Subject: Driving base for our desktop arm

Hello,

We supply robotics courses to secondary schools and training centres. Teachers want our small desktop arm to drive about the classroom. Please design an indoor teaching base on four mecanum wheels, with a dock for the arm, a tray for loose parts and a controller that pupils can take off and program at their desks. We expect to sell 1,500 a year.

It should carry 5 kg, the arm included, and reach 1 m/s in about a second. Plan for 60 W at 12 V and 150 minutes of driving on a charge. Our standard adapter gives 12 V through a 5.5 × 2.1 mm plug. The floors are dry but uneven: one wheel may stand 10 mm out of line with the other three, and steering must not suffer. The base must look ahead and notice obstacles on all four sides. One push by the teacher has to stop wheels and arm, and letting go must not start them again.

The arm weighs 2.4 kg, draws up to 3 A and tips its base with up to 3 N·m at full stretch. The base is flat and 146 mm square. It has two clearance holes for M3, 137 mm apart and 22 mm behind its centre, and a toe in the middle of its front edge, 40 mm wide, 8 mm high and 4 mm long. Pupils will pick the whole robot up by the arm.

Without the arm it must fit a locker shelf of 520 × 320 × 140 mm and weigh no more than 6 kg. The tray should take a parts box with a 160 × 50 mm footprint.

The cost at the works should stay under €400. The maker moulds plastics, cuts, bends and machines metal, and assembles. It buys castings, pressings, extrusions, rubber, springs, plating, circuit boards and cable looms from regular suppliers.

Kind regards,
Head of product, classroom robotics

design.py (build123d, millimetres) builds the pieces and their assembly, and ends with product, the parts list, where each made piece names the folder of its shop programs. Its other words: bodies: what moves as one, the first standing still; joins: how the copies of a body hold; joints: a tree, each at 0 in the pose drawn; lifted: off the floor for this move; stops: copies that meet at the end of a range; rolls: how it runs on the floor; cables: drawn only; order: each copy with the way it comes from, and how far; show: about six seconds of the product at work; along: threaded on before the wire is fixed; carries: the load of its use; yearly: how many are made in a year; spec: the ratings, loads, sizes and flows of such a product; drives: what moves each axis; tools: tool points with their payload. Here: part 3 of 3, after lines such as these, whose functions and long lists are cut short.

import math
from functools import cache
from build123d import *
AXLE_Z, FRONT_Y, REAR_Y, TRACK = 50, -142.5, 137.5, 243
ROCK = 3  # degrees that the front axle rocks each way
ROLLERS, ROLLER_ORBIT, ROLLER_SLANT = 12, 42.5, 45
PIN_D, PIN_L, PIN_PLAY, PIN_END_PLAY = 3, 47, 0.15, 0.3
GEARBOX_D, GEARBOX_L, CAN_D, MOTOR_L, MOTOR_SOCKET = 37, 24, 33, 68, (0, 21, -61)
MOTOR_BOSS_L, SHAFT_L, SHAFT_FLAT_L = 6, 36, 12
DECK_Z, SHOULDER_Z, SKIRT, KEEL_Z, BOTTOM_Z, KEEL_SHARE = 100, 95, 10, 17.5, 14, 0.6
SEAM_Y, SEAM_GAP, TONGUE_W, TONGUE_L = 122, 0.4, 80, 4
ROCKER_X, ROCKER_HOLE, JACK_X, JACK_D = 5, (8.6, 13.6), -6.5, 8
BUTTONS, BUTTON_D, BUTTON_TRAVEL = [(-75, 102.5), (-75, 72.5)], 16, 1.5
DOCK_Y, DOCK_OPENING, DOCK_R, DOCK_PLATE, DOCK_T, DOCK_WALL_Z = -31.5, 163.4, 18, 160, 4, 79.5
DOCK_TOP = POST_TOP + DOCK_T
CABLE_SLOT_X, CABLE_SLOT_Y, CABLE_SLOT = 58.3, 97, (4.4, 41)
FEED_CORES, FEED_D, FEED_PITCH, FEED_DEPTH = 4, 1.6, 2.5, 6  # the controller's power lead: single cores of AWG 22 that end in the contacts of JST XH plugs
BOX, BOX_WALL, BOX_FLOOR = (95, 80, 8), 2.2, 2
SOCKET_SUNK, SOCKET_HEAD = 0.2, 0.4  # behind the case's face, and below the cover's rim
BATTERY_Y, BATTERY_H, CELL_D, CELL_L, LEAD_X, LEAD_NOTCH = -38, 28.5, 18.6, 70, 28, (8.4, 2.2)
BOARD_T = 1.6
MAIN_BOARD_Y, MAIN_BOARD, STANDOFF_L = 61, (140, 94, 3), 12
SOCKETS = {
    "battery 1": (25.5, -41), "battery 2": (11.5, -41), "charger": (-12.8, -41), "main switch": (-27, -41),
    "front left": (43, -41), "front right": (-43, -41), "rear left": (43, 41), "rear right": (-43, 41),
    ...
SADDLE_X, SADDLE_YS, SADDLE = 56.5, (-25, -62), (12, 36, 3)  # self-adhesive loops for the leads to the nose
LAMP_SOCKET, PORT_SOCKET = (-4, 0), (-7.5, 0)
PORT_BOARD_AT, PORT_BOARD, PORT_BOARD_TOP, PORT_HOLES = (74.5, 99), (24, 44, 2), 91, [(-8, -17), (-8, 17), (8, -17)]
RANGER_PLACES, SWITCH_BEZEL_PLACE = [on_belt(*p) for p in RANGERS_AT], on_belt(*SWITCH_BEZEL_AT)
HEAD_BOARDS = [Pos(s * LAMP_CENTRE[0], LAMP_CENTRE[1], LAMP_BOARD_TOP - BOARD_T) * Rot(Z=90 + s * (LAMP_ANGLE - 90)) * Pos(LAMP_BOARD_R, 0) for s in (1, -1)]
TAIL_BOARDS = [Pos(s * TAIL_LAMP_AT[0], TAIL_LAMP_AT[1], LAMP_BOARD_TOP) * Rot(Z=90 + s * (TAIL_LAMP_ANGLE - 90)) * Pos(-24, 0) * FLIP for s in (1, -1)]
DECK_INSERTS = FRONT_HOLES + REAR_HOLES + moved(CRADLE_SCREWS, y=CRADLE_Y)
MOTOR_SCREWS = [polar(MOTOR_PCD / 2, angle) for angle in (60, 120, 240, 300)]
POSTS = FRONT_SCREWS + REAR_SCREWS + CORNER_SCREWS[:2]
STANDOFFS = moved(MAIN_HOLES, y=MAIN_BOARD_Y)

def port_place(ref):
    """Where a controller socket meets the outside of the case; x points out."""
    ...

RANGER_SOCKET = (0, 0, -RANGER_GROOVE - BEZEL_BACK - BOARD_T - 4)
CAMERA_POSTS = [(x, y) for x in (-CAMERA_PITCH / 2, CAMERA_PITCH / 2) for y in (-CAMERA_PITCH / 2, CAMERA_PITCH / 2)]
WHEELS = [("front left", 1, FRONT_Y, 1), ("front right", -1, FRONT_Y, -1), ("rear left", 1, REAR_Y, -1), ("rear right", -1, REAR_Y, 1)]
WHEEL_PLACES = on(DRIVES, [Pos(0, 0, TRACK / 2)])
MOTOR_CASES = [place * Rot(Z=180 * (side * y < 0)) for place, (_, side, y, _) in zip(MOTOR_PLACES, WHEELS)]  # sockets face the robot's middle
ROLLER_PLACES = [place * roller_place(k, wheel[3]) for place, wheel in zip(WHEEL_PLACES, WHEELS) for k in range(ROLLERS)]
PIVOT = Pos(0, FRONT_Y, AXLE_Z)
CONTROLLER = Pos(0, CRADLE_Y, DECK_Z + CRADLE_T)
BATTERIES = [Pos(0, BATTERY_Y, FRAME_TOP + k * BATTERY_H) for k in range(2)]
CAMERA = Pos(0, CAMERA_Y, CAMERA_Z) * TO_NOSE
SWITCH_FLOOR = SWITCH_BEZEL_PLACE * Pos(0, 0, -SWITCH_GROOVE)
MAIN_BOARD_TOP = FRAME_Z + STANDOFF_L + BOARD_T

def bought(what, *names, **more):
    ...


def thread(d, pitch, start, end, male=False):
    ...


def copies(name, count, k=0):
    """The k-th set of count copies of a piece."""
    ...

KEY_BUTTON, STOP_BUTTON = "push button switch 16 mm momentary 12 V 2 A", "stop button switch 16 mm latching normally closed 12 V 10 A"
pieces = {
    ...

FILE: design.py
    **bought("ultrasonic sensor module 5 V 15 mA", "Ranger", finish="#303030 plastic", grams=5),
    **bought("camera module 720p with vision processor 5 V 0.3 A", "Camera", finish="#181818 plastic", grams=14,
             threads=[thread(2, 0.4, [x, y, 0], [x, y, 4]) for x, y in CAMERA_POSTS]),
    **bought("OLED display module 1.3 inch 3.3 V 20 mA", "Display", finish="#101010 plastic", grams=4),
    **bought("buck-boost converter module 12 V 3 A from 9 to 13 V", "Arm converter", finish="#202020 plastic", grams=15),
    **bought("rocker switch 15 x 10 snap-in 12 V 6 A", "Main switch", finish="#181818 plastic", grams=2),
    **bought(KEY_BUTTON, "Key button", finish="#4c4c4c paint", grams=12, threads=[thread(BUTTON_D, 1, [0, 0, 0], [0, 0, -12], male=True)]),
    **bought(KEY_BUTTON, "Key button cap", finish="#707070 paint", grams=2),
    **bought(STOP_BUTTON, "Stop button", finish="#4c4c4c paint", grams=14, threads=[thread(BUTTON_D, 1, [0, 0, 0], [0, 0, -12], male=True)]),
    **bought(STOP_BUTTON, "Stop button cap", finish="#d0202a paint", grams=2),
}

UP, DOWN, NOSE, TAIL = [0, 0, 1], [0, 0, -1], [0, -1, 0], [0, 1, 0]
ROLLER_COUNT = range(len(ROLLER_PLACES))


def axis_of(place, way=1):
    return list(Plane(place).z_dir * way)


def put(names, way, travel):
    return {"put": [names] if isinstance(names, str) else names, "from": way, "travel": travel}


def group(name, first, *steps):
    return {"group": name, "steps": [{"put": [first] if isinstance(first, str) else first}, *steps]}


def plates(k):
    """The inner and outer plate of wheel k."""
    return copies("Right hand plate" if WHEELS[k][3] > 0 else "Left hand plate", 2, k // 2)


def drive_parts(k):
    return [*copies("Gearmotor", 1, k), *copies("Spindle", 1, k), *copies("Bearing inner ring", 2, k), *copies("Motor screw", len(MOTOR_SCREWS), k)]


def wheel_parts(k):
    single = [f"{name}-{k + 1}" for name in ("Motor shaft", "Hub", "Set screw", "Bearing spacer", "Hub cap", "Cap screw")]
    return single + plates(k) + copies("Bearing outer ring", 2, k) + copies("Plate screw", 6, k) + copies("Wheel screw", 4, k) + copies("Roller pin", ROLLERS, k)


def drive_steps(k):
    """Motor from inside the beam, spindle from outside. The bearings are pressed into the hub by their outer rings, and the hub then slides on."""
    side, n = WHEELS[k][1], k + 1
    out, back = [side, 0, 0], [-side, 0, 0]
    near, far = ([f"Bearing outer ring-{b}", f"Bearing inner ring-{b}"] for b in (2 * n - 1, 2 * n))
    return [{"put": [f"Gearmotor-{n}", f"Motor shaft-{n}"], "path": [[-side * (MOTOR_BOSS_L + 1), 0, 0], [0, 0, 45]]},
            put(f"Spindle-{n}", out, SHAFT_L), put(copies("Motor screw", len(MOTOR_SCREWS), k), out, SHAFT_L),
            group(f"hub {n}", f"Hub-{n}", put(far, back, 15), put(f"Bearing spacer-{n}", back, 10), put(near, back, 8)),
            put(f"@hub {n}", out, 22), put(f"Set screw-{n}", UP, 14)]


def roller_steps(r):
    along, back = axis_of(ROLLER_PLACES[r - 1]), axis_of(ROLLER_PLACES[r - 1], -1)
    return group(f"roller {r}", f"Roller core-{r}", put(f"Roller tyre-{r}", along, PIN_L), put(f"Roller bush-{2 * r - 1}", back, 5), put(f"Roller bush-{2 * r}", along, 5),
                 put(f"Roller pin-{r}", along, PIN_L))


def wheel_steps(k):
    """A jig stands twelve rollers in the inner plate; the outer plate nests on it and traps their pins, and three screws close the wheel before it is turned over."""
    side, n = WHEELS[k][1], k + 1
    out, back, ties, rollers = [side, 0, 0], [-side, 0, 0], copies("Plate screw", 6, k), range(k * ROLLERS + 1, n * ROLLERS + 1)
    return [*[roller_steps(r) for r in rollers],
            group(f"wheel {n}", plates(k)[0], put([f"@roller {r}" for r in rollers], out, 25), put(plates(k)[1], out, 25), put(ties[3:], out, 35), put(ties[:3], back, 35)),
            put(f"@wheel {n}", out, 28), put(copies("Wheel screw", 4, k), out, 35), put(f"Hub cap-{n}", out, 24), put(f"Cap screw-{n}", out, 28)]


def battery_steps(k):
    n = k + 1
    return [group(f"battery {n}", f"Battery case-{n}", put(f"Cell pack-{n}", UP, 20), put(f"Battery lid-{n}", UP, 15), put(copies("Battery screw", 4, k), UP, 25)),
            put(f"@battery {n}", UP, 85)]


order = [
    {"put": ["Frame-1"]},
    put(copies("Frame nut", 8), UP, 5), put(copies("Frame nut", 2, 4), DOWN, 5), put(copies("Standoff", len(STANDOFFS)), DOWN, 15),
    put(copies("Axle dowel", 2) + copies("Pivot dowel", 2, 1) + copies("Bumper", 2) + copies("Wire saddle", 4), UP, 5),
    group("rear axle", "Axle beam-2", put(copies("Axle nut", 4), UP, 5), *drive_steps(2), *drive_steps(3)),
    put(copies("Axle spacer", 4), UP, 8), put("@rear axle", UP, 30), put(copies("Axle screw", 4), DOWN, 18),
    group("pivot", "Pivot block-1", put("Pivot bush-1", NOSE, 12), put("Pivot bush-2", TAIL, 12), put(copies("Pivot dowel", 2), DOWN, 8)),
    group("front axle", "Axle beam-1", *drive_steps(0), *drive_steps(1), put("@pivot", UP, 45), put(copies("Block screw", 2), DOWN, 14)),
    *[group(f"bracket {k + 1}", f"Pivot bracket-{k + 1}", put(copies("Axle nut", 2, 2 + k), UP, 5)) for k in range(2)],
    put(["@bracket 1", "@bracket 2"], UP, 30), put(copies("Bracket screw", 4), DOWN, 12),
    put("@front axle", UP, 45), put("Pivot screw-1", NOSE, 64), put("Pivot washer-1", TAIL, 14), put("Pivot nut-1", TAIL, 12),
    group("chassis board", "Chassis board-1", put("Arm converter-1", UP, 8)),
    put("@chassis board", UP, 20), put(copies("Board screw", len(STANDOFFS)), UP, 10),
    put(copies("Post", len(POSTS)), UP, 30), put(copies("Post screw", len(POSTS)), DOWN, 14),
    put("Lower shell-1", DOWN, 45), put(copies("Floor screw", 8), DOWN, 14),
    *[group(f"ranger {k + 1}", f"Ranger bezel-{k + 1}", put(f"Ranger-{k + 1}", axis_of(place, -1), 8)) for k, place in enumerate(RANGER_PLACES)],
    group("switches", "Switch bezel-1", put("Charging socket-1", axis_of(SWITCH_FLOOR), 22), put("Socket nut-1", axis_of(SWITCH_FLOOR, -1), 14),
          put("Main switch-1", axis_of(SWITCH_FLOOR), 22)),
    put([*[f"@ranger {k + 1}" for k in range(4)], "@switches"], UP, 18),
    group("camera", "Camera bracket-1", put("Camera-1", NOSE, 8), put(copies("Camera screw", 4), TAIL, 8)),
    put("@camera", UP, 30), put(copies("Camera bracket screw", 2), UP, 12),
    group("front top", "Front shell-1", put(copies("Deck insert", 8) + copies("Deck insert", 2, 6), DOWN, 8),
          put(["Left head lens-1", "Right head lens-1", "Button panel-1", "Port panel-1"], UP, 22),
          put(["Key button-1", "Key button cap-1"], UP, 30), put(["Stop button-1", "Stop button cap-1"], UP, 30), put(copies("Button nut", 2), DOWN, 28),
          put([*copies("Lamp board", 2), "Port board-1"], DOWN, 12), put(copies("Lamp screw", 4) + copies("Port screw", len(PORT_HOLES)), DOWN, 12)),
    group("rear top", "Rear shell-1", put([*copies("Deck insert", 4, 2), "Deck insert-15"], DOWN, 8), put(["Left tail lens-1", "Right tail lens-1"], DOWN, 30),
          put(copies("Lamp board", 2, 1), DOWN, 32), put(copies("Lamp screw", 4, 1), DOWN, 12)),
    put("@front top", UP, 50), put("@rear top", UP, 55), put(copies("Shell screw", 6), UP, 28),
    *battery_steps(0), *battery_steps(1),
    group("dock", "Dock plate-1", put([*copies("Dock nut", 2), *copies("Dock post", 2), "Battery pad-1"], DOWN, 6), {"put": ["Dock tab-1"], "path": [[0, -8, 0], [0, -25, 0]]},
          put(copies("Dock screw", 2) + copies("Dock corner", 2), UP, 10), put(copies("Corner screw", 2), UP, 10)),
    put("@dock", UP, 85), put(copies("Corner post screw", 2), UP, 20), put(copies("Post screw", 2, len(POSTS) // 2), DOWN, 18),
    *[step for k in range(4) for step in wheel_steps(k)],
    group("cradle", "Cradle-1", put(copies("Magnet", 2), UP, 5)), put("@cradle", UP, 8), put(copies("Cradle screw", 3), UP, 15),

    group("controller board", "Controller board-1", put("Display-1", UP, 8)),
    group("controller", "Controller base-1", put(copies("Magnet", 2, 1), DOWN, 5), put("@controller board", UP, 8), put("Keypad-1", UP, 8), put("Controller cover-1", UP, 14),
          put(copies("Controller screw", 4), DOWN, 22), put("Controller face-1", UP, 5), put("Display window-1", UP, 5)),
    put("@controller", UP, 8),
]

joins = [
    *[[name, "Frame-1", "press"] for name in copies("Frame nut", 10) + copies("Standoff", len(STANDOFFS)) + copies("Axle dowel", 2) + copies("Pivot dowel", 2, 1)],
    *[[name, "Frame-1", "glue"] for name in copies("Bumper", 2) + copies("Wire saddle", 4)],
    *[[name, "Axle beam-2", "press"] for name in copies("Axle nut", 4)],
    *[[name, f"Pivot bracket-{k + 1}", "press"] for k in range(2) for name in copies("Axle nut", 2, 2 + k)],
    *[[name, "Pivot block-1", "press"] for name in copies("Pivot bush", 2) + copies("Pivot dowel", 2)],
    *[[name, "Dock plate-1", "press"] for name in copies("Dock nut", 2) + copies("Dock post", 2)],
    *[[f"Deck insert-{k + 1}", "Rear shell-1" if y > SEAM_Y else "Front shell-1", "press"] for k, (_, y) in enumerate(DECK_INSERTS)],
    *[[name, f"Hub-{k + 1}", "press"] for k in range(4) for name in copies("Bearing outer ring", 2, k)],
    *[[name, f"Roller core-{r + 1}", "press"] for r in ROLLER_COUNT for name in copies("Roller bush", 2, r)],
    *[[f"Ranger-{n}", f"Ranger bezel-{n}", "glue"] for n in (1, 2, 3, 4)],
    *[[f"Roller tyre-{r + 1}", f"Roller core-{r + 1}", "overmould"] for r in ROLLER_COUNT],
    *[[name, "Front shell-1", "glue"] for name in ("Left head lens-1", "Right head lens-1", "Button panel-1", "Port panel-1")],
    *[[name, "Rear shell-1", "glue"] for name in ("Left tail lens-1", "Right tail lens-1")],
    *[[name, "Controller cover-1", "glue"] for name in ("Controller face-1", "Display window-1")],
    *[[f"Magnet-{n}", owner, "glue"] for n, owner in enumerate(["Cradle-1"] * 2 + ["Controller base-1"] * 2, 1)],
    ["Magnet-1", "Magnet-3", "magnet"], ["Magnet-2", "Magnet-4", "magnet"],
    ["Battery pad-1", "Dock plate-1", "glue"], ["Display-1", "Controller board-1", "solder"],
    ["Arm converter-1", "Chassis board-1", "solder"],
    ["Main switch-1", "Switch bezel-1", "snap"],
]


def socket(name, height, x=0, y=0):
    """The foot of a lead in its socket on the chassis board, and the height to which it rises."""
    px, py = SOCKETS[name]
    return (px + x, py + y + MAIN_BOARD_Y, MAIN_BOARD_TOP), (px + x, py + y + MAIN_BOARD_Y, height)


def plug(place, point, way, run):
    """A lead's last straight run into a socket at point, which opens toward way, both in the piece's frame."""
    return [tuple((place * Pos(Vector(point) + Vector(way) * k)).position) for k in (run, 0)]


def lead(d, colour, *corners, last="chassis"):
    """A cable along straight runs, with bends of three and a half diameters."""
    points = [Vector(c) for c in corners]
    through = [(points[0], points[1] - points[0])]
    for a, b, c in zip(points, points[1:], points[2:]):
        into, out = (b - a).normalized(), (c - b).normalized()
        back = 3.5 * d * math.tan(math.radians(into.get_angle(out)) / 2)
        through += [(b - into * back, into), (b + out * back, out)]
    through.append((points[-1], points[-1] - points[-2]))
    bodies = ["chassis"] * (len(through) - 1) + [last]
    return {"d": d, "finish": f"{colour} rubber", "through": [[body, list(p), list(way.normalized())] for body, (p, way) in zip(bodies, through)]}


def cores(d, pitch, *corners, colours=("red", "black"), spread=UP):
    """The cores of a supply: side by side in x at their plugs, and spread in a second direction on the way."""
    shifts = [Vector(pitch, 0) + Vector(spread) * d * (0 < k < len(corners) - 2) for k in range(len(corners))]
    return [lead(d, colour, *[Vector(c) + shift * (k - (len(colours) - 1) / 2) for c, shift in zip(corners, shifts)]) for k, colour in enumerate(colours)]


def through_saddles(side, x, z):
    """A lead's straight run beside the batteries, x off the saddles' middle."""
    return [(side * (SADDLE_X + x), y, z) for y in (SADDLE_YS[0] + 15, SADDLE_YS[1] - 15)]


def side_leads(s, name):
    """The leads that both sides have: two motors, a ranger and two lamps."""
    k = (1 - s) // 2
    return [
        lead(3, "black", *socket(f"front {name}", 48), (s * 58, 0, 48), (s * 58, -96, 48), *plug(MOTOR_CASES[k], MOTOR_SOCKET, (0, 1, 0), 25), last="rocker"),
        lead(3, "black", *socket(f"rear {name}", 72), (s * 21, 80, 72), *plug(MOTOR_CASES[2 + k], MOTOR_SOCKET, (0, 1, 0), 36.5)),
        lead(2.5, "grey", *socket(f"{name} ranger", AXLE_Z), (s * 82, 55, AXLE_Z), *plug(RANGER_PLACES[2 + k], RANGER_SOCKET, DOWN, 17)),
        *cores(1.2, 2, *socket(f"{name} head lamp", 70), (s * 59, 12, 70), *through_saddles(s, 2, 54), (s * 50, -115, 74), (s * 50, -170, 74), (s * 48, -174, 52),
              *plug(HEAD_BOARDS[k], (*LAMP_SOCKET, 0), DOWN, 24)),
        *cores(1.2, 2, *socket(f"{name} tail lamp", 77), (s * 8, 42, 77), (s * 30, 160, 77), (s * 50, 184, 93), *plug(TAIL_BOARDS[k], (*LAMP_SOCKET, 0), DOWN, 15.5)),
    ]


def controller_lead(ref, name, side, d, depth, core=0):
    """A lead to the controller, or one core of it, counted from the middle of its plugs; their rows of pins run opposite ways."""
    along, z = core * FEED_PITCH, 67 + core * d
    outside, inside = plug(CONTROLLER * port_place(ref), (-depth, -along, 7.5), (1, 0, 0), CABLE_SLOT_X - BOX[0] / 2 + depth)
    return lead(d, "black", *socket(name, z, y=along), (side * 42, 58, z), (*outside[:2], z), outside, inside)


def nose_lead(name, side, *corners):
    """The lead of the camera or the nose ranger, outside the posts and on through the saddles."""
    return lead(2.5, "grey", *socket(name, 57), (side * 74, 64, 57), (side * 74, 26, 57), (side * 54, 10, 57), *through_saddles(side, -2.5, 53), (side * 45, -115, 74), *corners)


PACK_LEAD, PACK_CORES = (LEAD_X, 1.5 * CELL_D, (BATTERY_H - LEAD_NOTCH[1]) / 2), ("red", "black", "yellow")

# Rails and what they feed:
#   battery, 10.8 V nominal (12.6 V full), 10 A: two packs of 6 A with their own protection, each through leads of AWG 20,
#     a 6 A plug of 3 mm pitch, a 7 A fuse, a shunt and an ideal diode,
#     so that neither charges the other. Two comparators hold each pack to 5 A by lowering the bridges' current limit, whatever the program asks
#   charge, 12 V 2 A: from the adapter's socket in the tail through a 3 A fuse and a Schottky diode to each pack's own 1 A charger (yellow core)
#   +12V, 10 A: behind a soft-starting transistor that the main switch turns on; feeds the 5 V converter and the controller's logic (0.5 A together)
#   motor rail, 9.5 A: behind a second soft-starting transistor; feeds the four bridges, the deck's outlet (1 A) and the converter module
#     that holds 12 V for the arm with the controller's outlets and steppers (3 A). Every socket that a pupil can reach has a self-resetting fuse
#   stop: the button marked STOP opens a normally closed contact that clears a latch. This cuts the motor rail, arm and outlets included, puts the
#     bridges to sleep and shorts all four windings, which brakes the base; the logic stays on. Only KEY sets the latch again, once STOP is released
#   +5V, 3 A, TPS5430: four rangers, camera, lamps and the deck's ports; +3V3, 0.8 A, AMS1117: microcontroller, gyroscope, encoders
#   each motor: a DRV8874 H-bridge limited to 2.7 A, whose current the microcontroller reads; its six-core lead carries the Hall encoder's A and B too.
#     The bridges chop, so the packs give duty x motor current: 4.7 A for all four at peak torque from rest, 3.8 A for 10 kg gaining 1 m/s2 at 1 m/s,
#     and 1.3 A cruising; with the arm at its full 3 A, nearly flat packs leave 5.2 A for the wheels, and gaining 1 m/s2 at 1 m/s then takes 4.3 A
#   rangers and key button: microcontroller inputs; camera and controller: serial ports; lamps: two low-side transistors
# The top shells' leads have service loops, so that each shell lifts 90 mm or more; they plug in last, through the open dock.
cables = [
    *side_leads(1, "left"), *side_leads(-1, "right"),
    *cores(1.8, 3, *socket("battery 1", 56), (LEAD_X, 6.5, 56), *plug(BATTERIES[0], PACK_LEAD, TAIL, 19), colours=PACK_CORES, spread=TAIL),
    *cores(1.8, 3, *socket("battery 2", 63.7), (LEAD_X, 14, 63.7), *plug(BATTERIES[1], PACK_LEAD, TAIL, 14), colours=PACK_CORES, spread=TAIL),
    nose_lead("nose ranger", 1, (45, -170, 74), (28, -188, AXLE_Z), (28, -211, AXLE_Z), *plug(RANGER_PLACES[0], RANGER_SOCKET, DOWN, 9.3)),
    nose_lead("camera", -1, (-45, -176, 74), *plug(CAMERA, (0, 0, -1), DOWN, 20)),
    lead(2.5, "grey", *socket("tail ranger", 72), (-14, 162, 72), (-20, 178, AXLE_Z), *plug(RANGER_PLACES[1], RANGER_SOCKET, DOWN, 22)),
    lead(3, "grey", *socket("ports", 61), (8, 46, 61), (8, 86, 61), *plug(Pos(*PORT_BOARD_AT, PORT_BOARD_TOP - BOARD_T), (*PORT_SOCKET, 0), DOWN, 28.4)),
    *[controller_lead("J1", "controller power", 1, FEED_D, FEED_DEPTH, k - (FEED_CORES - 1) / 2) for k in range(FEED_CORES)],
    controller_lead("J4", "controller data", -1, 2.6, SOCKET_SUNK),
    *[lead(1.5, "blue", *socket("key button", 54.5 + s, s), (-10, 48, 54.5 + s), (-10, 90, 54.5 + s), *plug(Pos(*BUTTONS[0], DECK_Z), (3 * s, 0, -27), DOWN, 18.5 - s)) for s in (-1, 1)],
    *[lead(1.5, "red", *socket("stop button", 61 + s, s), (-4, 34, 61 + s), (-4, BUTTONS[1][1], 61 + s),
           *plug(Pos(*BUTTONS[1], DECK_Z), (3 * s, 0, -27), DOWN, 12 - s)) for s in (-1, 1)],
    *[lead(1.5, "blue", *socket("main switch", 73, s), (2 + s, 60, 73), (2 + s, 162, 73), *plug(SWITCH_FLOOR, (ROCKER_X, 2.5 * s, -15), DOWN, 24)) for s in (-1, 1)],
    *cores(1.8, 2.5, *socket("charger", 68), (-6, 60, 68), (-6, 160, 68), *plug(SWITCH_FLOOR, (JACK_X, 0, -13), DOWN, 22)),
]

WHEEL_JOINTS = [f"{name} wheel" for name, *_ in WHEELS]

product = {
    "name": "Mecanum teaching base",
    "yearly": 1500,
    "pieces": pieces,
    "bodies": {
        "chassis": ["Frame-1"],
        "rocker": ["Axle beam-1", "Pivot block-1", *copies("Pivot bush", 2), *copies("Pivot dowel", 2), *copies("Block screw", 2), *drive_parts(0), *drive_parts(1)],
        "key button": ["Key button cap-1"], "stop button": ["Stop button cap-1"],
        **{name: wheel_parts(k) for k, name in enumerate(WHEEL_JOINTS)},
        **{f"roller {r + 1}": [f"Roller core-{r + 1}", f"Roller tyre-{r + 1}", *copies("Roller bush", 2, r)] for r in ROLLER_COUNT},
    },
    "joins": joins,
    "joints": [
        # an uneven floor rocks the axle while all four wheels stay down; on a flat one that takes lifting
        {"name": "rocker", "type": "hinge", "on": "chassis", "moves": "rocker", "at": list(PIVOT.position), "axis": TAIL, "range": [-ROCK, ROCK], "lifted": True},
        *[{"name": name, "type": "hinge", "on": "rocker" if k < 2 else "chassis", "moves": name, "at": list(WHEEL_PLACES[k].position), "axis": [1, 0, 0]}
          for k, name in enumerate(WHEEL_JOINTS)],
        *[{"name": name, "type": "slide", "on": "chassis", "moves": name, "at": [*spot, DECK_Z], "axis": DOWN, "range": [0, BUTTON_TRAVEL]}
          for name, spot in zip(("key button", "stop button"), BUTTONS)],
        *[{"name": f"roller {r + 1}", "type": "hinge", "on": WHEEL_JOINTS[r // ROLLERS], "moves": f"roller {r + 1}", "at": list(place.position), "axis": axis_of(place)}
          for r, place in enumerate(ROLLER_PLACES)],
    ],
    "stops": [{"joint": "rocker", "at": ROCK, "between": ["Axle beam-1", "Bumper-1"]}, {"joint": "rocker", "at": -ROCK, "between": ["Axle beam-1", "Bumper-2"]}],
    # 0.012 N m/A less 0.18 A idle, through 30:1 at 72%: rated at 1.53 A, peak at the 2.7 A limit. Of the packs' nominal 10.8 V, 10.2 V reach the bridges:
    # (10.2 V - 1.53 A x (1.42 + 0.2) ohm) / 0.012 gives 205 rpm at rated torque, and 1 m/s needs 191; a flat pack of 9.6 V still gives 0.16 N m there
    "drives": [{"joint": name, "by": [f"Gearmotor-{k + 1}", f"Motor shaft-{k + 1}"], "rated": 0.35, "peak": 0.65, "speed": 1200} for k, name in enumerate(WHEEL_JOINTS)],
    "tools": [{"on": "Dock plate-1", "at": [0, DOCK_Y, DOCK_TOP], "payload_kg": 5}],
    "rolls": {"along": NOSE, "wheels": [[name, *copies("Roller tyre", ROLLERS, k)] for k, name in enumerate(WHEEL_JOINTS)]},
    "carries": [{"on": ["Dock plate-1"], "newtons": 50}],
    "cables": cables,
    "order": order,
    "show": [
        {"move": {"key button": BUTTON_TRAVEL}, "seconds": 0.3}, {"move": {"key button": 0}, "light": True, "seconds": 0.3},
        {"move": {"roll": 500}, "seconds": 2}, {"move": {"roll": -150}, "seconds": 2.2},
        {"move": {"roll": 0}, "seconds": 0.9}, {"move": {"stop button": BUTTON_TRAVEL}, "seconds": 0.3},
    ],
    "spec": {"size": [289, 463, 125], "grams": 5000, "volts": 12, "watts": 60, "run_hours": 2.5},
}
